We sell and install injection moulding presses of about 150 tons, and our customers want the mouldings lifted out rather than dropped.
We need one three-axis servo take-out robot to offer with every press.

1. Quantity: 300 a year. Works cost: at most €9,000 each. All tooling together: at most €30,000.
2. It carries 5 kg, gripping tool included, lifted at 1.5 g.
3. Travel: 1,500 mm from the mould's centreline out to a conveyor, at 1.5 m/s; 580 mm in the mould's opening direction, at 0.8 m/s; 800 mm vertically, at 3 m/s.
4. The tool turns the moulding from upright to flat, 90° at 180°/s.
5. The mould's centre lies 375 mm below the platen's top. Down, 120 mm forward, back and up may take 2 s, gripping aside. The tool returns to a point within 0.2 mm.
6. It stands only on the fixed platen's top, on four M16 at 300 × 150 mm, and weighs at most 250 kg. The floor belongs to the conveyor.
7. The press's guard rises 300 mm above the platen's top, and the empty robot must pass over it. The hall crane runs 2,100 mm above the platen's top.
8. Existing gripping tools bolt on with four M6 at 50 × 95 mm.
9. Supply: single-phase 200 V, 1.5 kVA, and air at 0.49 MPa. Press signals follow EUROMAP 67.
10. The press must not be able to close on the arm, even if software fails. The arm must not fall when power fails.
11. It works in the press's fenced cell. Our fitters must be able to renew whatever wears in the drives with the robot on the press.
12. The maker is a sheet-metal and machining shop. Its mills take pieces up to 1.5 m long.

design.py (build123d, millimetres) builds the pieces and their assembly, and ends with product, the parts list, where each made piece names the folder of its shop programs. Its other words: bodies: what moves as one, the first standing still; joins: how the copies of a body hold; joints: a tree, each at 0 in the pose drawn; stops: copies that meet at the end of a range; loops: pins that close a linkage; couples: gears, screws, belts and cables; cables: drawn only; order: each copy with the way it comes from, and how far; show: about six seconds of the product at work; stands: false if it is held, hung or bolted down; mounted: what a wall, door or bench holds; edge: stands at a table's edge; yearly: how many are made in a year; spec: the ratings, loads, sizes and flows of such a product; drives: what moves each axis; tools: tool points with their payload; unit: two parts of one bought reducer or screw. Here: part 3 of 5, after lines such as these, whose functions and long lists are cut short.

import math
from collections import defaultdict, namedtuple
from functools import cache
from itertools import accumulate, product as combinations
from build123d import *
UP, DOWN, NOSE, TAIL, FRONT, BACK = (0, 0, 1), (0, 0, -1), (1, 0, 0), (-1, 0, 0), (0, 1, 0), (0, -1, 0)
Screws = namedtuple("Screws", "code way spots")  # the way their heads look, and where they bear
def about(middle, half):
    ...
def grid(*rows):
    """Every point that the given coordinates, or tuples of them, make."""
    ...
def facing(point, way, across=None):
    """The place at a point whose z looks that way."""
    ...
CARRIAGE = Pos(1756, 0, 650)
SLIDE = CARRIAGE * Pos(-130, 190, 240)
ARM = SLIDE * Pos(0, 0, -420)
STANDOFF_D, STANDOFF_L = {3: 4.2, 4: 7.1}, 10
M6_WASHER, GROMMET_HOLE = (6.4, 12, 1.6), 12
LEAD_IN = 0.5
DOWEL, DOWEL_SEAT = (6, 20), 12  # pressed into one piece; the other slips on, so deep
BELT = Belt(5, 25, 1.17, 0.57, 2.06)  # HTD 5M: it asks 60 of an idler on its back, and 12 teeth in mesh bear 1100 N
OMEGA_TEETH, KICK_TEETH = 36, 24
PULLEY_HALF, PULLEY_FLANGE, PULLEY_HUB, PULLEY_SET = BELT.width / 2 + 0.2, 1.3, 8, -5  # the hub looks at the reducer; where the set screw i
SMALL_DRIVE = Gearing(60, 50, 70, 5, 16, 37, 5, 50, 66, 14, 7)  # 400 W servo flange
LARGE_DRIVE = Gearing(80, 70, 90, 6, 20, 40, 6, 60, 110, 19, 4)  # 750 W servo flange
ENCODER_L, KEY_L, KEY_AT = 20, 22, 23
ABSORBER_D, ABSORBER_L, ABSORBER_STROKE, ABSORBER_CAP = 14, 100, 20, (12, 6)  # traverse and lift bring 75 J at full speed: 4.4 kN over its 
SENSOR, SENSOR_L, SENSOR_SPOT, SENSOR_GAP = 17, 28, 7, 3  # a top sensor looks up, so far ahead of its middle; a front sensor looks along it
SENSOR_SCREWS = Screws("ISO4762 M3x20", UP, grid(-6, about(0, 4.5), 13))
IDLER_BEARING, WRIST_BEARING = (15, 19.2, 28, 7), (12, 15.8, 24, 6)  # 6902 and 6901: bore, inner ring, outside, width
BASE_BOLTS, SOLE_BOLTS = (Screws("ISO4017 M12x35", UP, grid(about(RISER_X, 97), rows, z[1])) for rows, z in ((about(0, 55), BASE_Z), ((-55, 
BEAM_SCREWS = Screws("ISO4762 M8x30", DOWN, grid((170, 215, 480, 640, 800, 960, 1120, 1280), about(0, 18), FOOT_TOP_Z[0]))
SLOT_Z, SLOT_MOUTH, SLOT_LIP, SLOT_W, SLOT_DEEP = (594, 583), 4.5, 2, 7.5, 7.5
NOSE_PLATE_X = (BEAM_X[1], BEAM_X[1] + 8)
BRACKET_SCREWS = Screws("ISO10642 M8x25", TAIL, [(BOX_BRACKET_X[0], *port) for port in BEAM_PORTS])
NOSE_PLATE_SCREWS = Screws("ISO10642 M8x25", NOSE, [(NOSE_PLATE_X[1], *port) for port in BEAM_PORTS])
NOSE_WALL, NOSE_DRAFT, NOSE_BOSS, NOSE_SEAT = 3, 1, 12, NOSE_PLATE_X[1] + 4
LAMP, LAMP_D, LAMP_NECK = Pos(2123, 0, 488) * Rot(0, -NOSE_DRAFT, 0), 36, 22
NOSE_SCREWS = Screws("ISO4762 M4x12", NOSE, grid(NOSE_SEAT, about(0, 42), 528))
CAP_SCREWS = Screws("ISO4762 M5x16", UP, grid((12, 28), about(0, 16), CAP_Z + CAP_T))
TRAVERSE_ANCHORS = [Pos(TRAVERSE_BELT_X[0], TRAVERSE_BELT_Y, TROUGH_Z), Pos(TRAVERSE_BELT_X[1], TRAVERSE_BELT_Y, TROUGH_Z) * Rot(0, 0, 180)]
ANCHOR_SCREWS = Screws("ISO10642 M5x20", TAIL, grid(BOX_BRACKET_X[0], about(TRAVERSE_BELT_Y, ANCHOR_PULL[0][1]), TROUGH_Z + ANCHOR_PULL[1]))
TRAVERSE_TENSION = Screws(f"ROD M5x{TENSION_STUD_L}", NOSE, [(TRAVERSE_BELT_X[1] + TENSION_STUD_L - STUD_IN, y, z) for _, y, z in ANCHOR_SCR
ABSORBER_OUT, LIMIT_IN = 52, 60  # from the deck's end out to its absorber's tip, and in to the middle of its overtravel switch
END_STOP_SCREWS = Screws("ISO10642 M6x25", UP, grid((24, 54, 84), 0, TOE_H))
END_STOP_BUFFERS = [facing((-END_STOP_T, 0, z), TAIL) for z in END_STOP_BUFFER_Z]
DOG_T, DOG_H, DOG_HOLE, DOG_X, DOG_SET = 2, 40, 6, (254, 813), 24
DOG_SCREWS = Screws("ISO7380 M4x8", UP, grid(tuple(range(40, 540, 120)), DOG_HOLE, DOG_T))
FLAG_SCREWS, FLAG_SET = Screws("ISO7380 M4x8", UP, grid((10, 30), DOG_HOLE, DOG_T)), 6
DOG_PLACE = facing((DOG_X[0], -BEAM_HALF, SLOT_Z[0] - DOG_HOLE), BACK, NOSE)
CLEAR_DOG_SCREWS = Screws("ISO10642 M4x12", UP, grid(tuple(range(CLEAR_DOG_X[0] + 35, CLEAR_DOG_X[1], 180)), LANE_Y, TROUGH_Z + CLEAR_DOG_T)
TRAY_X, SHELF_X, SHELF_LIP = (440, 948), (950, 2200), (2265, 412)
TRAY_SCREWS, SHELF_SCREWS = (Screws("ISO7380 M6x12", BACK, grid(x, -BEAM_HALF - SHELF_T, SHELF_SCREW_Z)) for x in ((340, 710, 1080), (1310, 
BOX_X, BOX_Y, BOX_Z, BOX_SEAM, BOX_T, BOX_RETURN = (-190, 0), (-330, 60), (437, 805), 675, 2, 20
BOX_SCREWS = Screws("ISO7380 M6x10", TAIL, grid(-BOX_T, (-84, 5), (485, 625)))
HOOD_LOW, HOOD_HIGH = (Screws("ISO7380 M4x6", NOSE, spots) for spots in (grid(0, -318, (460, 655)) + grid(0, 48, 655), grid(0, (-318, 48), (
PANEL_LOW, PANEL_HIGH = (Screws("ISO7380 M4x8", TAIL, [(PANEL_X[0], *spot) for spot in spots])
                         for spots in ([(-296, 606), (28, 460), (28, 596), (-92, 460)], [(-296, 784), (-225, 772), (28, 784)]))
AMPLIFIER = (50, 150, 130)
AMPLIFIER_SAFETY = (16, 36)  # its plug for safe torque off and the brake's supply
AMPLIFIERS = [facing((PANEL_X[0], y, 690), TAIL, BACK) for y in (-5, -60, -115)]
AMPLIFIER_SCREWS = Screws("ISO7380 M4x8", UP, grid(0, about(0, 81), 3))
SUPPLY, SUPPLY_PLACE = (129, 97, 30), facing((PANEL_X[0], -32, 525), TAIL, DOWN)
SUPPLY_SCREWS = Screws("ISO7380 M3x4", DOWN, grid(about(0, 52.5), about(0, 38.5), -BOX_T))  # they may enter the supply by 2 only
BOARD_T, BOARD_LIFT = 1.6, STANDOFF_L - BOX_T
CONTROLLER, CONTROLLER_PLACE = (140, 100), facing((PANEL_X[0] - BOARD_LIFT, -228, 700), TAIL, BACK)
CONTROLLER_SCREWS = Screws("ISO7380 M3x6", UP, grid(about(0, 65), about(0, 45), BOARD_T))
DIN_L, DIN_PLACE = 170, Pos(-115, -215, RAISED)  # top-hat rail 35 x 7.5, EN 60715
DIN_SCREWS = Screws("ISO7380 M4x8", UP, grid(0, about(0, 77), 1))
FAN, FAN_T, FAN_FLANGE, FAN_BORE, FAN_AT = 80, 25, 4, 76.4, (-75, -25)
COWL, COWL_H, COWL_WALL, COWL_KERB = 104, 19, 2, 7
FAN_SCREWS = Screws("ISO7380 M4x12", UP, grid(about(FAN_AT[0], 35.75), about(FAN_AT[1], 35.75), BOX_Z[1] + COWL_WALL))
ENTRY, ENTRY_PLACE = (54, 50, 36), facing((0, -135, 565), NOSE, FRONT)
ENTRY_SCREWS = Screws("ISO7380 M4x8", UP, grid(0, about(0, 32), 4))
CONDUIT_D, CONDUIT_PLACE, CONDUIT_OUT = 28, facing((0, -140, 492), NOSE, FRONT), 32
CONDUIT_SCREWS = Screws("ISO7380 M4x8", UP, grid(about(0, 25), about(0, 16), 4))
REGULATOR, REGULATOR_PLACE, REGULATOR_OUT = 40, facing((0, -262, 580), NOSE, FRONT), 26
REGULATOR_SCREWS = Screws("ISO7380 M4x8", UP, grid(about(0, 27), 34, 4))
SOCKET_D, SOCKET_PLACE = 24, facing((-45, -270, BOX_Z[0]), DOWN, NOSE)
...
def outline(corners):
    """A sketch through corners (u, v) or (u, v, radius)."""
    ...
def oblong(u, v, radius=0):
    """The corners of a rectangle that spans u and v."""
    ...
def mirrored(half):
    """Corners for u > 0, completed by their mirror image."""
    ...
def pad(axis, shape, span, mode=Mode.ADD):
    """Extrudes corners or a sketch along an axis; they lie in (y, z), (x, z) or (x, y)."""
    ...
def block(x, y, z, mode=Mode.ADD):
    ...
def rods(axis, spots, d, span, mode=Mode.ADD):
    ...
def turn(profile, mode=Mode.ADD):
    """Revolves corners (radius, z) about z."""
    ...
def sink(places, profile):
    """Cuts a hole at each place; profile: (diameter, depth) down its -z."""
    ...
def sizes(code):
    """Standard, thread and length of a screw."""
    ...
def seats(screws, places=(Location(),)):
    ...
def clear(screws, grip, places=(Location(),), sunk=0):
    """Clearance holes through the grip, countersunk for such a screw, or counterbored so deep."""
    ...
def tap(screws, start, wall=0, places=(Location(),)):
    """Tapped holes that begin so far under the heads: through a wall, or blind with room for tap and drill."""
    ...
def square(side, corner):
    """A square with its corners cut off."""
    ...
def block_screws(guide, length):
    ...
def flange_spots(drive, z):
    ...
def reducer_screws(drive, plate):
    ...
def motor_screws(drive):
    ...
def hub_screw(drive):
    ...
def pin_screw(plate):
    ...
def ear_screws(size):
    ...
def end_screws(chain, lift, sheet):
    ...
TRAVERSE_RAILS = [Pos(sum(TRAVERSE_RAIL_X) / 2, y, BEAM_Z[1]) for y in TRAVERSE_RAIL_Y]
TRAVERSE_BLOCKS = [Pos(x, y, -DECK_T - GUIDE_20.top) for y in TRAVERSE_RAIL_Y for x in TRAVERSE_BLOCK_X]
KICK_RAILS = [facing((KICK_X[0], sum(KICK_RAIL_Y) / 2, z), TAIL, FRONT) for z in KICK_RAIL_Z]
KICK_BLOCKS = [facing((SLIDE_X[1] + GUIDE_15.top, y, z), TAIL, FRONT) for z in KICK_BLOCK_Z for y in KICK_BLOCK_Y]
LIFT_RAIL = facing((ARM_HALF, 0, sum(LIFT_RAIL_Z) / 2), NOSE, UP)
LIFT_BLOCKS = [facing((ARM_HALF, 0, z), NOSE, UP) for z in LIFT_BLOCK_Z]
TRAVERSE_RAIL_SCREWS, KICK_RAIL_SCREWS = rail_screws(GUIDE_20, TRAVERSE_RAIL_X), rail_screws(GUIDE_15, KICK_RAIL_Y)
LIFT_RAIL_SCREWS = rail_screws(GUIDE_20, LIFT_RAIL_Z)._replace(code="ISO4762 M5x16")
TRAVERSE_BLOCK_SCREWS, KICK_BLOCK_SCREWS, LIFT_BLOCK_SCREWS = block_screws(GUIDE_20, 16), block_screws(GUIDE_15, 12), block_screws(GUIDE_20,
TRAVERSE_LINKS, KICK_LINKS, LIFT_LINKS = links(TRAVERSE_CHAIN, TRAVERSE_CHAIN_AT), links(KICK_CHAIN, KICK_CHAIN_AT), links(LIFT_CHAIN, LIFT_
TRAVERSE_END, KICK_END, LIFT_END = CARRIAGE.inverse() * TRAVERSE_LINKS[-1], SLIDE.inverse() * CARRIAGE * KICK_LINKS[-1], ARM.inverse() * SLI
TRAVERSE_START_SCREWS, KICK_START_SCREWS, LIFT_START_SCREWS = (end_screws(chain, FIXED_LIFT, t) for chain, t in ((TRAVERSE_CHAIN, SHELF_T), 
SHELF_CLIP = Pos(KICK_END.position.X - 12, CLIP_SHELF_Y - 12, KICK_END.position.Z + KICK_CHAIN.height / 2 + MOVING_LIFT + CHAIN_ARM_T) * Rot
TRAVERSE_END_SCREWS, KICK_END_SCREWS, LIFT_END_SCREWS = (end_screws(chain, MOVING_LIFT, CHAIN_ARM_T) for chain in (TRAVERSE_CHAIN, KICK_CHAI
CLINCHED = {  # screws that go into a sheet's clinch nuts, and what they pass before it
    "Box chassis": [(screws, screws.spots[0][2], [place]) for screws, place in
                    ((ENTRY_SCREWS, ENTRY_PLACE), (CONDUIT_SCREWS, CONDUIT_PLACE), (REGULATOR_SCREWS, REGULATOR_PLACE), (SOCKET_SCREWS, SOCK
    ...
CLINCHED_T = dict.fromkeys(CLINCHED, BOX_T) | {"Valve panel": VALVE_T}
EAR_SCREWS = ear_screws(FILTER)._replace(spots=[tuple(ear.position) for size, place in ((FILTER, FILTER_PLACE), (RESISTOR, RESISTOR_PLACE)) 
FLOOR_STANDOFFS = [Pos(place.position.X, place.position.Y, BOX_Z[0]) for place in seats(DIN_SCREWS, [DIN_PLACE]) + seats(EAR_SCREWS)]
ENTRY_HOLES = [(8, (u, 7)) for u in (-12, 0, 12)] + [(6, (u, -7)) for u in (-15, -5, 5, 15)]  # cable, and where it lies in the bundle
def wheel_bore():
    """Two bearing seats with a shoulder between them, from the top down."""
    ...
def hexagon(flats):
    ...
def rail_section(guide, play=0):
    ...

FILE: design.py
@cache
def make_guide_block(guide):
    with BuildPart() as carriage:
        block(about(0, guide.steel_l / 2), about(0, guide.block_w / 2), (guide.gap, guide.top))
        block(about(0, guide.block_l / 2), about(0, guide.block_w / 2 - 0.6), (guide.gap, guide.top - 1.2))  # end caps and wipers
        pad("x", rail_section(guide, 0.15), FAR, CUT)
        rods("z", [spot[:2] for spot in block_screws(guide, 0).spots], guide.thread, (guide.top - guide.deep, guide.top), CUT)
    return carriage.part


def belt_teeth(count):
    """The corners of a row of teeth under the pitch line, from x = 0."""
    root, tip = 0.3 * BELT.pitch, 0.2 * BELT.pitch
    tooth = [(-root, 0), (-root, 0.6), (-tip, 1), (tip, 1), (root, 0.6), (root, 0)]
    return [((k + 0.5) * BELT.pitch + x, -BELT.land - share * BELT.tooth) for k in range(count) for x, share in tooth]


def make_open_belt(span):
    length = span[1] - span[0]
    with BuildPart() as strip:
        pad("y", [(0, BELT.back), (0, -BELT.land), *belt_teeth(length // BELT.pitch), (length, -BELT.land), (length, BELT.back)], about(0, BELT.width / 2))
    return strip.part


def omega_half(height):
    """The lengths of belt from the top of the pulley to its side, down to the idler."""
    return OMEGA_R * math.pi / 2, height - IDLER_R, IDLER_R * math.pi / 2


def make_belt_bight(height):
    """The length of an open belt that rises round idlers and pulley; it travels with them, so it is drawn apart from the straight run."""
    (wrap, straight, bend), centre = omega_half(height), IDLER_AT[1]

    def laid(s, v):
        if s < wrap:
            return (OMEGA_R + v) * math.sin(s / OMEGA_R), height + (OMEGA_R + v) * math.cos(s / OMEGA_R)
        turned = max(0, s - wrap - straight) / IDLER_R
        return centre - (IDLER_R - v) * math.cos(turned), height - min(s - wrap, straight) - (IDLER_R - v) * math.sin(turned)
    teeth = [laid(*corner) for corner in belt_teeth(int((wrap + straight + bend) / BELT.pitch))]
    with BuildSketch() as band:
        r = OMEGA_R + BELT.back
        add(outline(mirrored([(centre + 1, -5), (centre + 1, BELT.back), (r, BELT.back, IDLER_R - BELT.back), (r, height)])))
        with Locations((0, height)):
            Circle(r)
        add(outline(mirrored([(teeth[-1][0], -5), *reversed(teeth)])), mode=CUT)
        add(outline(oblong(FAR, (FAR[0], BELT.back + 0.05))), mode=CUT)
    with BuildPart() as bight:
        pad("y", band.sketch, about(0, BELT.width / 2))
    return bight.part


def make_kick_belt():
    """Endless, about the drive pulley's axis, with its upper run along x."""
    length = RETURN_Y - KICK_PULLEY_Y
    wrap = [(-(KICK_R + v) * math.sin(s / KICK_R), (KICK_R + v) * math.cos(s / KICK_R)) for s, v in belt_teeth(KICK_TEETH // 2)]
    half = wrap + [(s, -KICK_R - v) for s, v in belt_teeth(length // BELT.pitch)]
    with BuildSketch() as band:
        with Locations((length / 2, 0)):
            SlotCenterToCenter(length, 2 * (KICK_R + BELT.back))
        add(outline(half + [(length - x, -z) for x, z in half]), mode=CUT)
    with BuildPart() as loop:
        pad("y", band.sketch, about(0, BELT.width / 2))
    return loop.part


def toothed_wheel(count):
    """Teeth and flanges, about the belt's middle."""
    tip = count * BELT.pitch / math.tau - BELT.land
    with BuildSketch() as teeth:
        Circle(tip)
        with PolarLocations(tip, count, start_angle=180 / count):
            RectangleRounded(2 * BELT.tooth + 0.4, 0.68 * BELT.pitch, 0.1 * BELT.pitch, mode=CUT)
    pad("z", teeth.sketch, about(0, PULLEY_HALF))
    for span in ((-IDLER_W / 2, -PULLEY_HALF), (PULLEY_HALF, IDLER_W / 2)):
        rods("z", [(0, 0)], round(2 * tip + 6.5), span)


def make_drive_pulley(drive):
    shaft, key = drive.gearing.shaft, drive.gearing.key
    with BuildPart() as pulley:
        toothed_wheel(drive.teeth)
        rods("z", [(0, 0)], shaft + 14, (-IDLER_W / 2 - PULLEY_HUB, -IDLER_W / 2))
        rods("z", [(0, 0)], shaft, FAR, CUT)
        block((0, shaft / 2 + key / 2 - 0.2), about(0, key / 2), FAR, CUT)
        rods("y", [(0, PULLEY_SET)], 5, (0, FAR[1]), CUT)
    return pulley.part


def make_return_pulley():
    with BuildPart() as pulley:
        toothed_wheel(KICK_TEETH)
        turn([(0, IDLER_W / 2), *wheel_bore(), (0, -IDLER_W / 2)], CUT)
    return pulley.part


@cache
def make_chain_link(chain, end=""):
    """From the eye at x = 0 to the pin one pitch on; it bends towards +z. The end links have a floor with two threaded bushes."""
    p, h, half, wall = chain.pitch, chain.height / 2, chain.width / 2, chain.wall
    r, relief, pin = chain.height / 3, h * math.tan(math.radians(15.5)), chain.height / 4
    eye = [(0, h), (0, -h)] if end == "fixed" else [(0.1 + relief, h), (0.1, 0), (0.1 + relief * (end == "moving"), -h)]
    nose = [(p, -h), (p, h)] if end == "moving" else [(p - 0.1, -h), (p - 0.1, 0), (p - 0.1 - relief, h)]
    outer, inner = (half - wall, half), (half - 2 * wall, half - wall - 0.2)
    with BuildPart() as link:
        pad("y", eye + nose, outer)
        pad("y", oblong((r + 1.5, p - r - 1.5), (-h, h)), (inner[0], half))
        if end != "fixed":
            rods("y", [(0, 0)], 2 * r, outer)
            rods("y", [(0, 0)], pin + 0.2, outer, CUT)
        if end != "moving":
            rods("y", [(p, 0)], 2 * r + 0.4, outer, CUT)
            pad("y", oblong((p / 2, p), (-r, r)), inner)
            rods("y", [(p, 0)], 2 * r, inner)
            rods("y", [(p, 0)], pin, (inner[0], half - 0.5))
        mirror(about=Plane.XZ)
        for z in ((-h, wall - h), (h - wall, h)):
            block((0.22 * p, 0.78 * p), about(0, half - wall / 2), z)
        if end:
            lift = FIXED_LIFT if end == "fixed" else MOVING_LIFT
            block((0.22 * p, 0.78 * p), about(0, half), (-h - lift, 5 - h))
            rods("z", [spot[:2] for spot in end_screws(chain, 0, 0).spots], chain.thread, (-h - lift, 5 - h), CUT)
    return link.part


# ---------------------------------------------------------------- bought: servo drives, about the reducer's face with the shaft along +z

@cache
def make_reducer_housing(drive):
    back = -drive.reducer_l
    with BuildPart() as housing:
        for span in ((-16, 0), (back, back + 14)):
            pad("z", square(drive.square, 3), span)
        rods("z", [(0, 0)], drive.square - 3, (back, 0))
        rods("z", [(0, 0)], drive.pilot - 0.02, (0, 5))
        sink([Pos(0, 0, 5)], [(drive.shaft + 0.1, 0), (drive.shaft + 0.1, 12.9), (drive.pilot - 4, 12.9), (drive.pilot - 4, 2 - back), (drive.pilot, 2 - back), (drive.pilot, 5 - back)])
        spots = [spot[:2] for spot in flange_spots(drive, 0)]
        rods("x", [hub_screw(drive).spots[0][1:]], 8, (0, drive.square), CUT)  # for the hub's key
        rods("z", spots, drive.thread, (-13, 0), CUT)
        rods("z", spots, drive.thread - 1, (back, back + 11), CUT)
    return housing.part


def key_outline(drive, tight=0):
    with BuildSketch() as sketch:
        with Locations((0, KEY_AT)):
            SlotOverall(KEY_L, drive.key - tight, rotation=90)
    return sketch.sketch


@cache
def make_reducer_output(drive):
    """Planet carrier and keyed shaft."""
    r, carrier = drive.shaft / 2, drive.pilot / 2 - 2.2
    with BuildPart() as output:
        turn([(0, -11.9), (5.1, -11.9), (5.1, -18), (carrier, -18), (carrier, -8), (r, -8), (r, drive.shaft_l - LEAD_IN), (r - LEAD_IN, drive.shaft_l), (0, drive.shaft_l)])
        pad("x", key_outline(drive, 0.02), (r - drive.key / 2 - 0.5, r), CUT)  # keyseat P9
    return output.part


@cache
def make_reducer_input(drive):
    """Sun pinion and the clamping hub for the motor's shaft."""
    bore, back = drive.motor_shaft / 2, 5 - drive.reducer_l
    with BuildPart() as sun:
        turn([(bore, back), (bore + 11, back), (bore + 11, back + 12), (bore + 3, back + 12), (bore + 3, -18.1), (5, -18.1), (5, -12), (0, -12), (0, -20), (bore, -20)])
        block(about(0, 0.5), (0, FAR[1]), (back, back + 18), CUT)
        clear(hub_screw(drive), 4, sunk=20)
        tap(hub_screw(drive), 4, 20)
    return sun.part


@cache
def make_key(drive):
    low = drive.shaft / 2 - drive.key / 2 - 0.5
    with BuildPart() as key:
        pad("x", key_outline(drive), (low, low + drive.key))
    return key.part


def motor_back(drive):
    return -drive.reducer_l - drive.motor_l


@cache
def make_motor_case(drive):
    """Flange, stator and end shield; the longer one holds a brake behind its rotor."""
    front, back, rotor = -drive.reducer_l, motor_back(drive), drive.square / 2 + 1
    with BuildPart() as case:
        pad("z", square(drive.square, 3), (front - 8, front))
        pad("z", square(drive.square, 0.3 * drive.square), (back, front - 8))
        rods("z", [(0, 0)], drive.pilot - 0.02, (front, front + 2.8))
        sink([Pos(0, 0, front + 3)], [(drive.motor_shaft + 0.1, 0), (drive.motor_shaft + 0.1, 14.9), (rotor, 14.9), (rotor, 63.1), (10.1, 63.1), (10.1, drive.motor_l + 3)])
        clear(motor_screws(drive), 8)
        block(about(0, 11), (drive.square / 2, drive.square / 2 + 14), (back + 6, back + 28))  # power plug
    return case.part


@cache
def make_motor_rotor(drive):
    front, back, r, drum = -drive.reducer_l, motor_back(drive), drive.motor_shaft / 2, drive.square / 4
    with BuildPart() as rotor:
        turn([(0, -20.5), (r, -20.5), (r, front - 12), (drum, front - 12), (drum, front - 60), (5, front - 60), (5, back - 8), (drum, back - 8), (drum, back - 10), (0, back - 10)])
    return rotor.part


@cache
def make_encoder_cap(drive):
    back = motor_back(drive)
    with BuildPart() as cap:
        pad("z", square(drive.square - 4, 0.3 * drive.square - 2), (back - ENCODER_L, back))
        chamfer(cap.faces().sort_by(Axis.Z)[0].edges(), 2)
        rods("z", [(0, 0)], drive.square - 14, (back - ENCODER_L + 4, back), CUT)
        block(about(0, 9), (drive.square / 2 - 2, drive.square / 2 + 9), (back - 18, back - 3))  # encoder plug
    return cap.part


# ---------------------------------------------------------------- bought: air

def make_cylinder_body():
    """Hangs on its rear lug between the arm's walls, with its adjusters and switches towards the hatch; both ports are drawn in its rear cap."""
    (low, high), y, (left, right), back = BARREL_Z, CRANK[0], ARM_VOID[0], ARM_VOID[1][0] + 0.5
    with BuildPart() as body:
        rods("z", [(0, y)], BARREL_D, BARREL_Z)
        pad("x", oblong(about(y, 7), (high, TRUNNION_Z + 8)), about(0, 12))
        rods("x", [(y, TRUNNION_Z)], 14, (left + 0.3, right - 0.3))
        rods("z", CYLINDER_PORTS, 8, (high, high + 18))
        rods("y", [(x, high + 8) for x, _ in CYLINDER_PORTS], 5, (back, CYLINDER_PORTS[0][1]))  # flow controls
        rods("y", grid(0, (low + 10, high - 16)), 5, (back, y))  # cushion needles
        for z in (0, CYLINDER_STROKE):
            block((6, 11), (back + 1, y), (CHAMBERS_Z[1] + z, CHAMBERS_Z[1] + z + PISTON_H))  # reed switches
        for z in CHAMBERS_Z:
            rods("z", [(0, y)], BORE_D, (z, z + PISTON_H + CYLINDER_STROKE), CUT)
        rods("z", [(0, y)], ROD_D + 0.1, (low, CHAMBERS_Z[1]), CUT)
        rods("x", [(y, TRUNNION_Z)], CYLINDER_PIN[0] + 0.06, FAR, CUT)
    return body.part


def make_cylinder_rod():
    pistons = [z + (CYLINDER_STROKE - STROKE) / 2 for z in CHAMBERS_Z]
    with BuildPart() as rod:
        rods("z", [(0, CRANK[0])], ROD_D, (CRANK[1] + 6, pistons[1]))
        for z in pistons:
            rods("z", [(0, CRANK[0])], BORE_D - 0.1, (z, z + PISTON_H))
        rods("x", [CRANK], 18, about(0, FLAP_SLOT[0] / 2 - 0.3))
        rods("x", [CRANK], CYLINDER_PIN[0] + 0.06, FAR, CUT)
    return rod.part


@cache
def make_push_in_fitting():
    with BuildPart() as fitting:
        pad("z", hexagon(12), (0, 4))
        turn([(0, -4), (2.5, -4), (2.5, 0), (5.9, 0), (5.9, 16.5), (3.95, 16.5), (3.95, 17.6), (5, 17.6), (5, FITTING_H), (0, FITTING_H)])
        sink([Pos(0, 0, FITTING_H)], [(6.2, 0), (6.2, 17), (2.5, 17), (2.5, FITTING_H + 4)])
    return fitting.part


def ears(screws, margin=7):
    """The plate under a unit that reaches out to its screws."""
    xs, ys, (t, *_) = zip(*screws.spots)
    block((min(xs) - margin, max(xs) + margin), (min(ys) - margin, max(ys) + margin), (0, t))
    clear(screws, t)


def make_filter_regulator():
    half, out = REGULATOR / 2, REGULATOR_OUT
    with BuildPart() as unit:
        ears(REGULATOR_SCREWS)
        block(about(0, half), (-half, 41), (0, 4))
        pad("y", oblong(about(0, half), (4, out + half), 6), about(0, half))
        rods("y", [(0, out)], 30, (half, 62))  # knob
        rods("y", [(0, out)], 34, (-72, -half))  # bowl
        rods("y", [(0, out)], 10, (-86, -72))  # drain
        rods("z", [(0, 0)], 38, (out + half, out + half + 16))  # gauge
        rods("x", [(0, out)], 17, (-36, 46))
        rods("y", [(38, out)], 18, (-20, 0))  # G1/4 elbow for the supply hose
    return unit.part


def make_valve_island():
    length, width, height = ISLAND
    with BuildPart() as island:
        ears(ISLAND_SCREWS)
        block(about(0, length / 2), about(0, width / 2), (0, 22))
        with Locations((0, 0, height / 2)), GridLocations(length / 4, 0, 4, 1):
            Box(length / 4 - 4, width - 8, height)
        rods("y", grid((-36, -12, 12, 36), 12), 11, (-width / 2 - 12, width / 2 + 12))
    return island.part


def make_vacuum_ejector():
    length, width, height = EJECTOR
    with BuildPart() as ejector:
        ears(EJECTOR_SCREWS)
        with Locations((0, 0, height / 2)), GridLocations(0, width / 2, 1, 2):
            Box(length, width / 2 - 2, height)
        block((-length / 2, FILTER_SOCKETS[0][0] + 10), about(0, width / 2), (0, 14))
        block((length / 2 - 12, length / 2), (width / 2 - 2, SILENCER_AT[1] + 7), about(SILENCER_AT[2], 7))  # exhaust
        rods("z", [spot[:2] for spot in FILTER_SOCKETS], 8, (FILTER_SOCKETS[0][2], 14), CUT)
    return ejector.part


@cache
def make_vacuum_filter():
    with BuildPart() as cartridge:
        turn([(0, 0), (4, 0), (4, 8), (8, 8), (8, 26), (8.8, 26), (8.8, 32), (8, 32), (8, 54), (5, 54), (5, 64), (0, 64)])
    return cartridge.part


def make_silencer():
    with BuildPart() as silencer:
        turn([(0, 0), (4, 0), (4, 44), (6, 44), (5, 70, 2), (0, 70)])
        pad("z", hexagon(12), (38, 44))
    return silencer.part


# ---------------------------------------------------------------- bought: electrics

@cache
def make_sensor():
    with BuildPart() as sensor:
        pad("x", oblong(about(0, SENSOR / 2), (0, SENSOR), 1), about(0, SENSOR_L / 2))
        clear(SENSOR_SCREWS, SENSOR, sunk=4)
    return sensor.part


@cache
def make_amplifier():
    width, height, depth = AMPLIFIER
    with BuildPart() as amplifier:
        ears(AMPLIFIER_SCREWS)
        block(about(0, width / 2), about(0, height / 2), (0, depth))
        with Locations((width / 2, 0, 45)), Locations(*[(0, 0, 12 * k) for k in range(-3, 4)]):
            Box(20, height, 8, mode=CUT)  # heat sink
        for y in (-52, -14, 20, 52):  # plugs: motor, mains, encoder, bus
            block(about(0, 8), about(y, 12), (depth, depth + 12))
        block(about(AMPLIFIER_SAFETY[0], 4), about(AMPLIFIER_SAFETY[1], 9), (depth, depth + 12))
    return amplifier.part


def make_power_supply():
    length, width, height = SUPPLY
    with BuildPart() as supply:
        block(about(0, length / 2), about(0, width / 2), (0, height))
        block((length / 2 - 17, length / 2), FAR, (16, height), CUT)
        with Locations((length / 2 - 8, 0, 18)), GridLocations(0, 9.5, 1, 7):
            Cylinder(3, 4)
        with Locations((-8.5, 0, height)), GridLocations(9, 0, 10, 1):
            Box(3, width - 20, 2, mode=CUT)
        rods("z", [spot[:2] for spot in SUPPLY_SCREWS.spots], 3, (0, 3), CUT)
    return supply.part


def make_din_rail():
    with BuildPart() as rail:
        pad("y", mirrored([(13.5, 0), (13.5, 6.5), (17.5, 6.5), (17.5, 7.5), (12.5, 7.5), (12.5, 1)]), about(0, DIN_L / 2))
        clear(DIN_SCREWS, 1)
    return rail.part


def make_rail_device(size):
    """A breaker, contactor or relay that clips on the top-hat rail."""
    y, width, height = size
    with BuildPart() as device:
        pad("y", mirrored([(15.5, 4), (40, 4), (40, 0.7 * height), (22, 0.7 * height), (22, height)]), about(y, width / 2))
        block(about(0, 15.5), FAR, (4, 6.5), CUT)
        block(about(0, 17.5), FAR, (6.5, 7.5), CUT)
        rods("z", grid(about(0, 31), about(y, width / 4)), 6, (0.7 * height - 4, height), CUT)
    return device.part


def make_canned_unit(size):
    """The noise filter or the braking resistor."""
    with BuildPart() as can:
        ears(ear_screws(size))
        pad("z", oblong(about(0, size[0] / 2), about(0, size[1] / 2), 3), (0, size[2]))
    return can.part


def make_fan():
    """Frame and rotor in one."""
    with BuildPart() as fan:
        for span in ((-FAN_T, FAN_FLANGE - FAN_T), (-FAN_FLANGE, 0)):
            pad("z", oblong(about(0, FAN / 2), about(0, FAN / 2), 4), span)
        rods("z", [(0, 0)], FAN - 0.4, (-FAN_T, 0))
        rods("z", [(0, 0)], FAN_BORE, FAR, CUT)
        rods("z", [(0, 0)], 35, (2 - FAN_T, 0))
        with Locations((0, 0, -1.5)), PolarLocations(27.5, 4):
            Box(23, 3, 3)
        with Locations((0, 0, -14)), PolarLocations(26, 7):
            Box(20, 20, 1.2, rotation=(40, 0, 0))
        rods("z", [(x - FAN_AT[0], y - FAN_AT[1]) for x, y, _ in FAN_SCREWS.spots], 4.3, (-FAN_T, 0), CUT)
    return fan.part


def make_fan_cowl():
    """A shut roof with a skirt, over a kerb round the fan's opening; its filter mat isn't drawn."""
    lid, roof = BOX_Z[1], BOX_Z[1] + COWL_H - COWL_WALL
    with BuildPart() as cowl:
        pad("z", oblong(*(about(middle, COWL / 2) for middle in FAN_AT), 6), (lid + COWL_KERB - 1, lid + COWL_H))
        fillet(cowl.faces().sort_by(Axis.Z)[-1].edges(), 2)
        pad("z", oblong(*(about(middle, COWL / 2 - COWL_WALL) for middle in FAN_AT), 4), (lid, roof), CUT)
        pad("z", oblong(*(about(middle, FAN / 2 + 3) for middle in FAN_AT), 6), (lid, lid + COWL_WALL))
        rods("z", [FAN_AT], FAN_BORE + 2 * COWL_WALL, (lid, lid + COWL_KERB))
        rods("z", [spot[:2] for spot in FAN_SCREWS.spots], 11, (lid, roof))
        rods("z", [FAN_AT], FAN_BORE, (lid, roof), CUT)
        clear(FAN_SCREWS, COWL_WALL, sunk=COWL_H)
    return cowl.part

def make_cable_entry():
    """A frame whose rubber inserts grip each cable."""
    with BuildPart() as entry:
        ears(ENTRY_SCREWS)
        pad("z", oblong(about(0, ENTRY[0] / 2), about(0, ENTRY[1] / 2), 3), (0, ENTRY[2]))
        for d, spot in ENTRY_HOLES:
            rods("z", [spot], d, FAR, CUT)
    return entry.part


def make_conduit_elbow():
    with BuildPart() as elbow:
        ears(CONDUIT_SCREWS, 6)
        rods("z", [(0, 0)], CONDUIT_D + 6, (0, CONDUIT_OUT))
        with Locations((0, 0, CONDUIT_OUT)):
            Sphere(CONDUIT_D / 2 + 3)
        rods("y", [(0, CONDUIT_OUT)], CONDUIT_D + 5, (-30, 0))
        rods("y", [(0, CONDUIT_OUT)], CONDUIT_D + 10, (-44, -30))
        rods("z", [(0, 0)], CONDUIT_D - 4, (0, CONDUIT_OUT), CUT)
        rods("y", [(0, CONDUIT_OUT)], CONDUIT_D - 6, (-44, 2), CUT)
    return elbow.part


def make_pendant_socket():
    with BuildPart() as socket:
        ears(SOCKET_SCREWS, 4)
        rods("z", [(0, 0)], SOCKET_D, (-12, 14))
        rods("z", [(0, 0)], 20, (4, 14), CUT)
    return socket.part


def make_tool_socket():
    with BuildPart() as socket:
        block(about(0, 15), about(0, 7), (0, TOOL_SOCKET_SCREWS.spots[0][2]))
        clear(TOOL_SOCKET_SCREWS, TOOL_SOCKET_SCREWS.spots[0][2])
        rods("z", [(0, 0)], TOOL_SOCKET_D, (-8, 10))
        rods("z", [(0, 0)], 8, (3, 10), CUT)
    return socket.part


@cache
def make_grommet(t):
    """For a sheet from z = 0 down to -t."""
    r = GROMMET_HOLE / 2
    flange = [(r - 2, 2, 0.4), (r + 2, 2, 0.8), (r + 2, 0, 0.8), (r, 0)]
    with BuildPart() as grommet:
        turn(flange + [(radius, -t - z, *corner) for radius, z, *corner in reversed(flange)])
    return grommet.part


def make_edge_trim():
    """Lines the valve panel's cable window."""
    (left, right), (bottom, top), (back, front) = *CABLE_WINDOW, VALVE_PANEL_Y
    with BuildPart() as trim:
        for grow, span, mode in ((2, (back - 1, back), Mode.ADD), (0, (back, front), Mode.ADD), (2, (front, front + 1), Mode.ADD), (-1, FAR, CUT)):
            pad("y", oblong((left - grow, right + grow), (bottom - grow, top + grow), 8 + grow), span, mode)
    return trim.part


@cache
def make_earth_lug():
    with BuildPart() as lug:
        rods("z", [(0, 0)], 8.5, (0, LUG_T))
        block((0, 9), about(0, 1.7), (0, LUG_T))
        rods("x", [(0, 2)], 4.9, (7.8, LUG_L))
        rods("z", [(0, 0)], 4.3, FAR, CUT)
    return lug.part


def make_warning_plate():
    """Tells people to let the arm down onto its end stop, or prop it, before they reach under it or slacken its belt."""
    with BuildPart() as plate:
        pad("y", oblong(*WARNING, 3), (-ARM_HALF - WARNING_T, -ARM_HALF))
    return plate.part


def make_signal_lamp():
    with BuildPart() as lamp:
        r, catch = LAMP_NECK / 2, NOSE_WALL + 0.1
        turn([(0, -26), (LAMP_D / 2, -26, 14), (LAMP_D / 2, 0), (r, 0), (r, catch), (r + 0.7, catch), (r - 0.5, catch + 5), (r - 0.5, 22), (r - 1.7, 22), (r - 1.7, 0), (5, 0), (5, 20), (0, 20)])
    return lamp.part


# ---------------------------------------------------------------- where the shared pieces go

FRAMES = {"frame": Location(), "carriage": CARRIAGE, "slide": SLIDE, "arm": ARM, "flap": ARM}
Wheel = namedtuple("Wheel", "body on place plate")
WHEELS = [*[Wheel(f"traverse idler {k}", "carriage", place, DRIVE_PLATE_T) for k, place in enumerate(TRAVERSE_IDLERS, 1)],
          *[Wheel(f"lift idler {k}", "slide", place, DRIVE_PLATE_T) for k, place in enumerate(LIFT_IDLERS, 1)],
          Wheel("return pulley", "carriage", RETURN_PIN, KICK_WEB)]
PINS = [FRAMES[wheel.on] * wheel.place for wheel in WHEELS]
IDLER_BEARINGS = [pin * Pos(0, 0, COLLAR_L + z) for pin in PINS for z in (0, IDLER_W - IDLER_BEARING[3])]
WRIST_BEARINGS = [ARM * facing((side * (WRIST_HALF - SEAT_DEEP), *PIVOT), (side, 0, 0)) for side in (1, -1)]
Drive = namedtuple("Drive", "axis on gearing number place plate teeth out")
DRIVES = [Drive("traverse", "carriage", SMALL_DRIVE, 1, TRAVERSE_DRIVE, DRIVE_PLATE_T, OMEGA_TEETH, DRIVE_PLATE_T + BELT_OUT),
          Drive("kick", "carriage", SMALL_DRIVE, 2, KICK_DRIVE, MOTOR_SEAT_T, KICK_TEETH, MOTOR_SEAT_T + KICK_WEB + BELT_OUT),
          Drive("lift", "slide", LARGE_DRIVE, 1, LIFT_DRIVE, DRIVE_PLATE_T, OMEGA_TEETH, DRIVE_PLATE_T + BELT_OUT)]
TRAVERSE_RISE, LIFT_RISE = OMEGA_Z - TRAVERSE_PITCH, LIFT_PULLEY_Y - LIFT_PITCH  # from a belt's straight run to its pulley's axis
GEARS = [FRAMES[drive.on] * drive.place for drive in DRIVES]
PULLEYS = [gear * Pos(0, 0, drive.out) for gear, drive in zip(GEARS, DRIVES)]
ANCHORS = TRAVERSE_ANCHORS + [ARM * place for place in LIFT_ANCHORS]
END_STOPS = TRAVERSE_STOPS + [CARRIAGE * KICK_STOP]
BUFFERS = [END_STOPS[2] * place for place in END_STOP_BUFFERS] + [CARRIAGE * place for place in KICK_END_BUFFERS]
ABSORBERS = [*[CARRIAGE * place * Pos(0, 0, ABSORBER_OUT - ABSORBER_L) for place in DECK_ENDS],
             *[ARM * place * Pos(0, 0, -deep) for place, deep in zip(ARM_ENDS, (ARM_CAP_T, ABSORBER_IN_WRIST))]]
STAYS = [CARRIAGE * facing((ROOT_T, y, z), NOSE) for _, y, z in STAY_SCREWS.spots]
TOP_SENSORS = [CARRIAGE * place for place in [*LIMIT_SENSORS, *KICK_SENSORS, *CLEAR_SENSORS]]
FRONT_SENSORS = [CARRIAGE * ZONE_SENSOR] + [SLIDE * place for place in LIFT_SENSORS]
PANEL_STANDOFFS = [place * Pos(0, 0, -BOX_T - STANDOFF_L) for place in seats(PANEL_LOW) + seats(PANEL_HIGH)] + FLOOR_STANDOFFS
BOARD_STANDOFFS = [place * Pos(0, 0, -BOARD_T - STANDOFF_L) for place in seats(CONTROLLER_SCREWS, [CONTROLLER_PLACE]) + seats(JUNCTION_SCREWS, [CARRIAGE * JUNCTION_PLACE])]
FITTINGS = [ARM * facing((*port, z), way) for z, way in ((0, UP), (-WRIST_BRIDGE, DOWN)) for port in TOOL_PORTS]
Run = namedtuple("Run", "axis chain places start end")
RUNS = [Run("traverse", TRAVERSE_CHAIN, TRAVERSE_LINKS, "frame", "carriage"),
        Run("kick", KICK_CHAIN, [CARRIAGE * place for place in KICK_LINKS], "carriage", "slide"),
        Run("lift", LIFT_CHAIN, [SLIDE * place for place in LIFT_LINKS], "slide", "arm")]

# ---------------------------------------------------------------- order of assembly, and the body that each copy joins

SCREW_NAMES = {"ISO4762": "Cap screw", "ISO7380": "Button screw", "ISO10642": "Countersunk screw", "ISO4017": "Hex bolt", "ISO4026": "Set screw", "ROD": "Tension stud"}
BODIES, SCREWS, FITTED, JOINS = defaultdict(list, frame=[]), defaultdict(list), defaultdict(list), []


def way_of(place, way=UP):
    return [round(v, 6) for v in (place * Pos(way)).position - place.position]


def point_of(place, point=(0, 0, 0)):
    return [round(v, 3) for v in (place * Pos(point)).position]


def screw_name(code):
    standard, size = code.split()
    return f"{SCREW_NAMES[standard]} {size}"


def on(body, name, *numbers):
    copies = [f"{name}-{number}" for number in numbers or (1,)]
    BODIES[body] += copies
    return copies


def put(copies, way=None, travel=80, **joins):
    """One step; joins: kind=the copy that these are joined to."""
    JOINS.extend([copy, other, kind] for kind, others in joins.items() for other in ([others] if isinstance(others, str) else others) for copy in copies)
    return {"put": copies, "from": list(way), "travel": travel} if way else {"put": copies}


def thread(copies, how="threaded"):
    return {"put": copies, "in_place": how}


def group(name, steps, way=None, travel=150, off=None):
    """A unit that is built aside; off: the move that first takes it off its dowels or spigots."""
    step = {"put": [f"@{name}"], "path": [list(off), [travel * v for v in way]]} if off else put([f"@{name}"], way, travel)
    return [{"group": name, "steps": steps}, step]


def screw(body, screws, places=(Location(),), frame=None, travel=None):
    """The step that drives a pattern of screws; all but those of covers and boards get medium threadlocker."""
    found = [FRAMES[frame or body] * place for place in seats(screws, places)]
    first = len(SCREWS[screws.code]) + 1
    SCREWS[screws.code] += found
    return put(on(body, screw_name(screws.code), *range(first, first + len(found))), way_of(found[0]), travel or sizes(screws.code)[2] + 10)


def fit(body, name, places, way=UP, travel=12, **joins):
    """The step that fits nuts, washers and the like at places in their link; they come from that way of their own."""
    found = [FRAMES[body] * place for place in places]
    first = len(FITTED[name]) + 1
    FITTED[name] += found
    return put(on(body, name, *range(first, first + len(found))), way_of(found[0], way), travel, **joins)


def dowel_step(body, places, piece, deep=DOWEL[1] / 2):
    return fit(body, "Dowel 6x20", [place * Pos(0, 0, -deep) for place in places], travel=20, press=f"{piece}-1")


def locating_steps(body, pair, piece):
    """A round dowel fixes the place; a diamond pin, with its lands across the line between them, fixes the turn."""
    first, second = pair
    diamond = facing(second.position, way_of(second), second.position - first.position) * Pos(0, 0, -DOWEL[1] / 2)
    return [dowel_step(body, [first], piece), fit(body, "Diamond pin", [diamond], travel=20, press=f"{piece}-1")]


def washer_steps(body, name, size, screws):
    """Screws with a washer under each head."""
    return [fit(body, name, [place * Pos(0, 0, -size[2]) for place in seats(screws)]), screw(body, screws)]


def under(screws, depth, places=(Location(),)):
    """The places of nuts so far under the heads."""
    return [place * Pos(0, 0, -depth) * Rot(180, 0, 0) for place in seats(screws, places)]


def clinch_steps(body, sheet):
    return [fit(body, f"Clinch nut M{sizes(screws.code)[1]}", under(screws, grip + CLINCHED_T[sheet], places), press=f"{sheet}-1") for screws, grip, places in CLINCHED[sheet]]


def earth_steps(sheet):
    places = [place for name, place in EARTHS if name == sheet]
    stack = zip(("Earth washer", "Earth lug", "Nut M4"), accumulate((BOX_T, EARTH_WASHER[2], LUG_T)))
    return [fit("frame", "Earth stud", places, DOWN, press=f"{sheet}-1"), *[fit("frame", name, [place * Pos(0, 0, z) for place in places]) for name, z in stack]]


def tension_steps(body, studs, face):
    """Studs into what they pull, and their nuts down on the face that they pull against."""
    return [screw(body, studs), fit(body, "Tension nut", [place * Pos(0, 0, face - place.position.dot(Vector(studs.way))) for place in seats(studs)], travel=15)]


def wheel_steps(k):
    """Bearings into the wheel, the wheel on its pin, and the pin into its plate."""
    wheel, out, back = WHEELS[k - 1], way_of(PINS[k - 1]), way_of(PINS[k - 1], DOWN)
    copy = on(wheel.body, *(("Idler", k) if k < 5 else ("Return pulley", 1)))
    steps = [put(copy)]
    for number, way in ((2 * k - 1, back), (2 * k, out)):
        steps.append(put(on(wheel.on, "Idler bearing inner", number) + on(wheel.body, "Idler bearing outer", number), way, 20))
        JOINS.append([f"Idler bearing outer-{number}", copy[0], "press"])
    steps += [put(on(wheel.on, "Idler pin", k), back, 50), put(on(wheel.on, "Circlip 15", k), out, 10, snap=f"Idler pin-{k}")]
    return [*group(wheel.body, steps, out, 60), put(on(wheel.on, "Pin washer", k), back, 10), screw(wheel.on, pin_screw(wheel.plate), [wheel.place])]


def motor_steps(drive):
    """Motor on reducer, and both on their plate."""
    size, n, pulley, rotor = drive.gearing.square, drive.number, f"{drive.axis} pulley", f"{drive.axis} rotor"
    back = way_of(drive.place, DOWN)
    JOINS.append([f"Motor {size} rotor-{n}", f"Reducer {size} input-{n}", "clamp"])
    steps = [put(on(drive.on, f"Reducer {size} housing", n) + on(pulley, f"Reducer {size} output", n) + on(rotor, f"Reducer {size} input", n)),
             put(on(drive.on, f"Motor {size} case", n) + on(drive.on, f"Motor {size} encoder", n) + on(rotor, f"Motor {size} rotor", n), back, 50),
             screw(drive.on, motor_screws(drive.gearing), [drive.place]), screw(rotor, hub_screw(drive.gearing), [drive.place], drive.on, 60),
             put(on(pulley, f"Key {drive.gearing.key}", n), way_of(drive.place, NOSE), 10, press=f"Reducer {size} output-{n}")]
    return [*group(f"{drive.axis} motor", steps, back, 80), screw(drive.on, reducer_screws(drive.gearing, drive.plate), [drive.place])]


def pulley_steps(drive):
    body, set_screw = f"{drive.axis} pulley", Screws("ISO4026 M5x8", FRONT, [(0, drive.gearing.shaft / 2 + 8, drive.out + PULLEY_SET)])
    return [put(on(body, f"{drive.axis.capitalize()} pulley"), way_of(drive.place), 60), screw(body, set_screw, [drive.place], drive.on, 30)]


def chain_steps(run, start_screws, end_screws):
    """Both end links are screwed down. The links snap into each other between them: "opened" stands for that."""
    name = f"{run.axis.capitalize()} chain"
    local = [FRAMES[body].inverse() * place for body, place in ((run.start, run.places[0]), (run.end, run.places[-1]))]
    return [put(on(run.start, f"{name} fixed end"), way_of(run.places[0]), 20), screw(run.start, start_screws, local[:1]),
            put(on(run.end, f"{name} moving end"), way_of(run.places[-1], TAIL), 60), screw(run.end, end_screws, local[1:]),
            *[thread(on(f"{run.axis} link {k}", f"{name} link", k), "opened") for k in range(1, run.chain.count + 1)]]


# Riser and foot are MAG fillet welded.
RISER = [put(on("frame", "Riser base")), put(on("frame", "Riser web"), UP, weld="Riser base-1"),
         put(on("frame", "Riser cheek", 1, 2), UP, 300, weld=["Riser base-1", "Riser web-1"]),
         put(on("frame", "Riser head"), UP, weld=["Riser cheek-1", "Riser cheek-2", "Riser web-1"])]
FOOT = [put(on("frame", "Foot sole")), put(on("frame", "Foot side") + on("frame", "Foot open side"), UP, weld="Foot sole-1"),
        put(on("frame", "Foot back") + on("frame", "Foot belly"), UP, 150, weld=["Foot sole-1", "Foot side-1", "Foot open side-1"]),
        put(on("frame", "Foot top"), UP, weld=["Foot side-1", "Foot open side-1", "Foot back-1"])]
BASE = [put(on("frame", "Platen plate")), *group("riser", RISER, UP), screw("frame", BASE_BOLTS), *group("foot", FOOT, UP), screw("frame", SOLE_BOLTS),
        put(on("frame", "Traverse beam"), UP), screw("frame", BEAM_SCREWS, travel=90),
        put(on("frame", "Traverse rail", 1, 2), UP), screw("frame", TRAVERSE_RAIL_SCREWS, TRAVERSE_RAILS),
        put(on("carriage", "Traverse block", 1, 3), NOSE, 720), put(on("carriage", "Traverse block", 2, 4), NOSE, 450),
        *[fit("frame", "Nut M4", [nut], TAIL, round(nut.position.X)) for nut in under(DOG_SCREWS, DOG_T + SLOT_LIP, [DOG_PLACE])[::-1]],
        put(on("frame", "Zone dog"), BACK), screw("frame", DOG_SCREWS, [DOG_PLACE]),
        put(on("frame", "Box bracket"), TAIL), screw("frame", BRACKET_SCREWS), put(on("frame", "Nose plate"), NOSE), screw("frame", NOSE_PLATE_SCREWS),
        put(on("frame", "Belt anchor", 1, 2), UP), screw("frame", ANCHOR_SCREWS), *tension_steps("frame", TRAVERSE_TENSION, NOSE_PLATE_X[1]),
        put(on("frame", "End stop", 1, 2), UP), screw("frame", END_STOP_SCREWS, TRAVERSE_STOPS), put(on("frame", "Clear dog"), UP), screw("frame", CLEAR_DOG_SCREWS)]

KICK_UNIT = [put(on("carriage", "Carriage deck")), *locating_steps("carriage", ROOT_DOWELS, "Carriage deck"), *locating_steps("carriage", TRAVERSE_PLATE_DOWELS, "Carriage deck"),
             put(on("carriage", "Root bracket"), UP), screw("carriage", ROOT_SCREWS), dowel_step("carriage", [KICK_DOWEL], "Root bracket"),
             put(on("carriage", "Top sensor", 1, 2) + on("carriage", "Front sensor", 1), DOWN), screw("carriage", SENSOR_SCREWS, [*LIMIT_SENSORS, ZONE_SENSOR]),
             put(on("carriage", "Sensor block", 1, 2), DOWN), put(on("carriage", "Top sensor", 5, 6), DOWN), screw("carriage", CLEAR_SENSOR_SCREWS, CLEAR_SENSORS),
             put(on("carriage", "Shock absorber", 1), TAIL), put(on("carriage", "Shock absorber", 2), NOSE),
             *[fit("carriage", "Absorber nut", [place], travel=ABSORBER_L) for place in DECK_ENDS]]
TRAVERSE_UNIT = [put(on("carriage", "Traverse drive plate")), *motor_steps(DRIVES[0]), *pulley_steps(DRIVES[0]), *wheel_steps(1), *wheel_steps(2)]
KICK_BEAM = [put(on("carriage", "Kick beam")),
             put(on("carriage", "Kick rail", 1, 2), TAIL), screw("carriage", KICK_RAIL_SCREWS, KICK_RAILS),
             put(on("slide", "Kick block", 2, 4), BACK, 220), put(on("slide", "Kick block", 1, 3), BACK, 110),
             put(on("carriage", "Top sensor", 3, 4), TAIL), screw("carriage", SENSOR_SCREWS, KICK_SENSORS),
             *group("kick drive", [put(on("carriage", "Kick motor plate")), *motor_steps(DRIVES[1])], NOSE),
             *washer_steps("carriage", "Washer M6", M6_WASHER, MOTOR_PLATE_SCREWS), *pulley_steps(DRIVES[1]), *wheel_steps(5)]
CARRIAGE_STEPS = [*group("deck", KICK_UNIT, UP), screw("carriage", TRAVERSE_BLOCK_SCREWS, TRAVERSE_BLOCKS),
                  *group("kick beam", KICK_BEAM, UP, 250, (-12, 0, 0)), screw("carriage", KICK_BOLTS), screw("carriage", ROOT_END_SCREWS),
                  *tension_steps("carriage", KICK_TENSION, -KICK_Y[0]),
                  *group("traverse drive", TRAVERSE_UNIT, UP), screw("carriage", TRAVERSE_PLATE_SCREWS),
                  thread(on("frame", "Traverse belt") + on("carriage", "Traverse belt bight")),
                  put(on("frame", "Belt cap", 1, 2), UP, clamp="Traverse belt-1"), screw("frame", CAP_SCREWS, TRAVERSE_ANCHORS)]

WRIST = [put(on("arm", "Wrist body")),
         *[put(on("flap", "Wrist bearing inner", k) + on("arm", "Wrist bearing outer", k), way, 20) for k, way in ((1, NOSE), (2, TAIL))],
         put(on("arm", "Push-in fitting", 1, 2), UP, 20), put(on("arm", "Push-in fitting", 3, 4), DOWN)]
JOINS += [[f"Wrist bearing outer-{k}", "Wrist body-1", "press"] for k in (1, 2)]
ARM_UNIT = [put(on("arm", "Arm tube")), put(on("cylinder", "Wrist cylinder") + on("rod", "Wrist rod"), DOWN, 320),
            put(on("arm", "Pull dowel", 1), TAIL, press="Arm tube-1"),
            *group("wrist", WRIST, DOWN), screw("arm", WRIST_SCREWS), put(on("arm", "Belt anchor", 3), FRONT), *tension_steps("arm", LIFT_TENSION, WRIST_BRIDGE),
            put(on("arm", "Lock nut", 1, 2), DOWN), screw("arm", STOP_BOLTS),
            put(on("flap", "Wrist flap"), DOWN), put(on("flap", "Wrist pin"), NOSE, 110),
            put(on("flap", "Circlip 12", 1), NOSE, 10, snap="Wrist pin-1"), put(on("flap", "Circlip 12", 2), TAIL, 10, snap="Wrist pin-1"),
            screw("flap", FLAP_SET_SCREW), put(on("flap", "Pull dowel", 2), TAIL, press="Wrist flap-1"),
            put(on("flap", "Tool plate"), BACK), screw("flap", TOOL_SCREWS),
            put(on("arm", "Tool socket"), TAIL, 20), screw("arm", TOOL_SOCKET_SCREWS, [TOOL_SOCKET]), put(on("arm", "Arm hatch"), BACK), screw("arm", HATCH_SCREWS),
            put(on("arm", "Warning plate"), BACK, glue="Arm tube-1"),
            put(on("arm", "Lift rail"), NOSE), screw("arm", LIFT_RAIL_SCREWS, [LIFT_RAIL]), put(on("slide", "Lift block", 1), UP, 960), put(on("slide", "Lift block", 2), UP, 830),
            put(on("arm", "Arm cap"), UP), screw("arm", ARM_CAP_SCREWS), put(on("arm", "Belt anchor", 4), FRONT), screw("arm", LIFT_ANCHOR_SCREWS),
            put(on("arm", "Shock absorber", 3), DOWN, 20), put(on("arm", "Shock absorber", 4), UP, 20),
            *[fit("arm", "Absorber nut", [place], travel=ABSORBER_L) for place in ARM_ENDS],
            put(on("arm", "Limit flag", 1, 2, 3), FRONT), screw("arm", FLAG_SCREWS, LIFT_FLAGS),
            put(on("arm", "Arm chain plate"), TAIL), screw("arm", ARM_PLATE_SCREWS)]
SLIDE_UNIT = [put(on("slide", "Slide plate")),
              *[dowel_step("slide", places, "Slide plate", SLIDE_X[1] - SLIDE_X[0]) for places in (BLOCK_DOWELS[:2] + [stop * STOP_DOWEL for stop in LIFT_STOPS], BLOCK_DOWELS[2:])],
              put(on("slide", "Kick belt clamp"), NOSE), screw("slide", CLAMP_SCREWS), screw("slide", KICK_DOG),
              put(on("slide", "Lift stop", 1, 2) + on("slide", "Front sensor", 2, 3, 4), TAIL), screw("slide", STOP_SCREWS, LIFT_STOPS), screw("slide", SENSOR_SCREWS, LIFT_SENSORS)]
LIFT_UNIT = [put(on("slide", "Lift drive plate")), put(on("slide", "Drive spacer", 1, 2, 3, 4), NOSE, 20), *washer_steps("slide", "Spacer washer", SPACER_WASHER, SPACER_SCREWS[0]),
             *motor_steps(DRIVES[2]), *pulley_steps(DRIVES[2]), *wheel_steps(3), *wheel_steps(4)]
LIFT = [*ARM_UNIT, *group("slide", SLIDE_UNIT, NOSE), screw("slide", LIFT_BLOCK_SCREWS, LIFT_BLOCKS),
        *group("lift drive", LIFT_UNIT, FRONT, off=(-11, 0, 0)), *washer_steps("slide", "Spacer washer", SPACER_WASHER, SPACER_SCREWS[1]),
        thread(on("arm", "Lift belt") + on("slide", "Lift belt bight")),
        put(on("arm", "Belt cap", 3, 4), FRONT, clamp="Lift belt-1"), screw("arm", CAP_SCREWS, LIFT_ANCHORS)]
SLIDE_STEPS = [*group("lift", LIFT, TAIL, 300), screw("slide", KICK_BLOCK_SCREWS, KICK_BLOCKS, travel=60),
               thread(on("carriage", "Kick belt")),  # the endless belt is lifted over the flanges with the motor plate slid 10 towards the tip
               put(on("slide", "Kick belt cap"), UP, 20), screw("slide", CLAMP_CAP_SCREWS),
               put(on("carriage", "End stop", 3), UP), screw("carriage", END_STOP_SCREWS, [KICK_STOP]), put(on("carriage", "Buffer", 1, 2), FRONT, 20),
               put(on("carriage", "Kick end cap"), FRONT), screw("carriage", END_CAP_SCREWS), put(on("carriage", "Buffer", 3, 4), BACK, 20),
               put(on("carriage", "Chain ledge"), NOSE), screw("carriage", LEDGE_SCREWS), put(on("carriage", "Stay", 1, 2), UP), screw("carriage", STAY_SCREWS),
               *group("kick chain arm", [put(on("slide", "Kick chain arm")), put(on("slide", "Cable clip", 1), UP), screw("slide", CLIP_SCREWS[0], [SHELF_CLIP])], NOSE),
               screw("slide", KICK_ARM_SCREWS),
               put(on("slide", "Lift chain arm"), TAIL), screw("slide", LIFT_ARM_SCREWS), put(on("slide", "Pulley guard"), FRONT), screw("slide", GUARD_SCREWS),
               put(on("slide", "Cable clip", 2), FRONT), screw("slide", CLIP_SCREWS[1], [GUARD_CLIP])]

VALVES = [put(on("carriage", "Valve panel")), *clinch_steps("carriage", "Valve panel"), put(on("carriage", "Board standoff", 5, 6, 7, 8), FRONT, 20, press="Valve panel-1"),
          put(on("carriage", "Floor grommet"), UP, 10, snap="Valve panel-1"), put(on("carriage", "Edge trim"), FRONT, 10, snap="Valve panel-1"),
          put(on("carriage", "Junction board"), BACK), screw("carriage", JUNCTION_SCREWS, [JUNCTION_PLACE]),
          put(on("carriage", "Valve island"), BACK), screw("carriage", ISLAND_SCREWS, [ISLAND_PLACE]),
          put(on("carriage", "Vacuum ejector") + on("carriage", "Vacuum filter", 1, 2) + on("carriage", "Silencer"), BACK), screw("carriage", EJECTOR_SCREWS, [EJECTOR_PLACE])]

GEAR = [put(on("frame", "Gear panel")), *clinch_steps("frame", "Gear panel"), put(on("frame", "Board standoff", 1, 2, 3, 4), NOSE, 20, press="Gear panel-1"),
        put(on("frame", "Grommet", 1), TAIL, 10, snap="Gear panel-1"),
        put(on("frame", "Controller board"), TAIL), screw("frame", CONTROLLER_SCREWS, [CONTROLLER_PLACE]),
        put(on("frame", "Power supply"), TAIL), screw("frame", SUPPLY_SCREWS, [SUPPLY_PLACE]),
        put(on("frame", "Servo amplifier", 1, 2, 3), TAIL), screw("frame", AMPLIFIER_SCREWS, AMPLIFIERS)]
CHASSIS = [put(on("frame", "Box chassis")), *clinch_steps("frame", "Box chassis"), put(on("frame", "Panel standoff", 1, 2, 3, 4), NOSE, 20, press="Box chassis-1"),
           put(on("frame", "Panel standoff", *range(8, 14)), DOWN, 20, press="Box chassis-1"), *earth_steps("Box chassis"),
           put(on("frame", "Grommet", 2), TAIL, 10, snap="Box chassis-1"), put(on("frame", "DIN rail"), UP), screw("frame", DIN_SCREWS, [DIN_PLACE]),
           put(on("frame", "Pendant socket"), DOWN), screw("frame", SOCKET_SCREWS, [SOCKET_PLACE]),
           put(on("frame", "Cable entry") + on("frame", "Conduit elbow") + on("frame", "Filter regulator"), NOSE),
           screw("frame", ENTRY_SCREWS, [ENTRY_PLACE]), screw("frame", CONDUIT_SCREWS, [CONDUIT_PLACE]), screw("frame", REGULATOR_SCREWS, [REGULATOR_PLACE])]
FAN_NUTS = under(FAN_SCREWS, COWL_WALL + BOX_T + FAN_FLANGE)
LID = [put(on("frame", "Box lid")), put(on("frame", "Panel standoff", 5, 6, 7), NOSE, 20, press="Box lid-1"), *earth_steps("Box lid"),
       put(on("frame", "Fan"), DOWN), put(on("frame", "Fan cowl"), UP), fit("frame", "Nut M4", FAN_NUTS[:2], TAIL), fit("frame", "Nut M4", FAN_NUTS[2:], NOSE),
       screw("frame", FAN_SCREWS, travel=35)]
HOOD = [put(on("frame", "Box hood")), *clinch_steps("frame", "Box hood"), *earth_steps("Box hood")]
BOX = [*group("chassis", CHASSIS, TAIL), screw("frame", BOX_SCREWS), *group("gear", GEAR, TAIL, 200), screw("frame", PANEL_LOW),
       *[put(on("frame", name), UP, 20, snap="DIN rail-1") for name in ("Circuit breaker", "Contactor", "Safety relay", "Press relay")],
       put(on("frame", "Noise filter") + on("frame", "Braking resistor"), TAIL, 120), screw("frame", EAR_SCREWS, travel=50),
       *group("lid", LID, UP), screw("frame", PANEL_HIGH), *group("hood", HOOD, TAIL, 200), screw("frame", HOOD_LOW), screw("frame", HOOD_HIGH)]
COVER_UNIT = [put(on("carriage", "Carriage cover")), put(on("carriage", "Cover post", 1, 2, 3, 4), FRONT, 130, glue="Carriage cover-1")]  # solvent cement
FINISH = [put(on("frame", "Cable tray") + on("frame", "Chain shelf"), BACK), screw("frame", TRAY_SCREWS), screw("frame", SHELF_SCREWS),
          *group("valves", VALVES, BACK), screw("carriage", VALVE_PANEL_SCREWS),
          put(on("carriage", "Traverse chain arm"), BACK), screw("carriage", TRAVERSE_ARM_SCREWS),
          *chain_steps(RUNS[0], TRAVERSE_START_SCREWS, TRAVERSE_END_SCREWS), *chain_steps(RUNS[1], KICK_START_SCREWS, KICK_END_SCREWS),
          *chain_steps(RUNS[2], LIFT_START_SCREWS, LIFT_END_SCREWS), *BOX,
          *group("nose", [put(on("frame", "Nose cap")), put(on("frame", "Signal lamp"), way_of(LAMP, DOWN), 40, snap="Nose cap-1")], NOSE), screw("frame", NOSE_SCREWS),
          *group("cover", COVER_UNIT, BACK), screw("carriage", COVER_SCREWS), screw("carriage", TAB_SCREW, [TAB])]
ORDER = BASE + CARRIAGE_STEPS + SLIDE_STEPS + FINISH


# ---------------------------------------------------------------- cables and tubes

def via(body, *points, place=None):
    return [(body, Vector(point_of(place or FRAMES[body], point)), None) for point in points]


def in_chain(run, u, v):
    """A lane through every link of a chain."""
    bodies = [run.start, *[f"{run.axis} link {k}" for k in range(1, run.chain.count + 1)], run.end]
    return [(body, Vector(point_of(place, (run.chain.pitch / 2, u, v))), way_of(place, NOSE)) for body, place in zip(bodies, run.places)]


def cable(d, finish, *legs):
    points = [point for leg in legs for point in leg]
    through = []
    for k, (body, point, way) in enumerate(points):
        before, after = points[max(k - 1, 0)][1], points[min(k + 1, len(points) - 1)][1]
        way = way or sum((step.normalized() for step in (point - before, after - point) if step.length), Vector()).normalized()
        through.append([body, [round(v, 2) for v in point], [round(v, 3) for v in way]])
    return {"d": d, "finish": finish, "through": through}


def to_carriage(k, coil=()):
    """From inside the box through the entry, along the tray and through the traverse chain."""
    _, (u, v) = ENTRY_HOLES[k]
    lane = TRAVERSE_CHAIN_AT.position.Y + 1.5 * u
    return [*via("frame", *[(u, v, z) for z in (-40, -5, ENTRY[2] - 6, ENTRY[2] + 14)], place=ENTRY_PLACE),
            *via("frame", (140, u - 135, 535 + v), (250, u - 138, 452 + v), (335, u - 142, 432 + v), (TRAY_X[0], u - 150, 452 + v), (560, lane, 452 + v), (900, lane, 452 + v), *coil,
                 (1160, lane, 452 + v)),
            *in_chain(RUNS[0], 1.5 * u, v), *via("carriage", (-66, lane, 47 - v))]


def through_panel(column, row):
    x, z = CABLE_WINDOW[0][0] + 9 + 10 * column, CABLE_WINDOW[1][0] + 11 + 11 * row
    return via("carriage", (x - 22, -148 - 10 * column, z + 2), (x, -118, z), (x, -92, z))


def over_chain(k):
    """From the traverse chain's end up and back towards the cable window."""
    _, (u, v) = ENTRY_HOLES[k]
    y = TRAVERSE_CHAIN_AT.position.Y + 1.5 * u
    return via("carriage", (-96 + v, y, 80), (-62, y, 116 - v))


def to_slide(u, v):
    """Down to the ledge, along it and through the kick chain."""
    x = KICK_CHAIN_AT.position.X - u
    return [*via("carriage", (x, -48 + v, 85), (x, 10, 20 + v), (x, 70, 13 + v), (x, 130, 13 + v), (x, 380, 13 + v)), *in_chain(RUNS[1], u, v), *via("slide", (x + 130, -42, -74 - v))]


def under_motor(u, lane):
    """From the kick chain's end forward, through the clip on its shelf and under the lift motor."""
    x = KICK_END.position.X - u
    return [*via("slide", (x, -66, -56), (x - 3, -40, -38)), *via("slide", *[(lane, y, CLIP_SLOT[1] / 2) for y in (16, -14, -70)], place=SLIDE * SHELF_CLIP)]
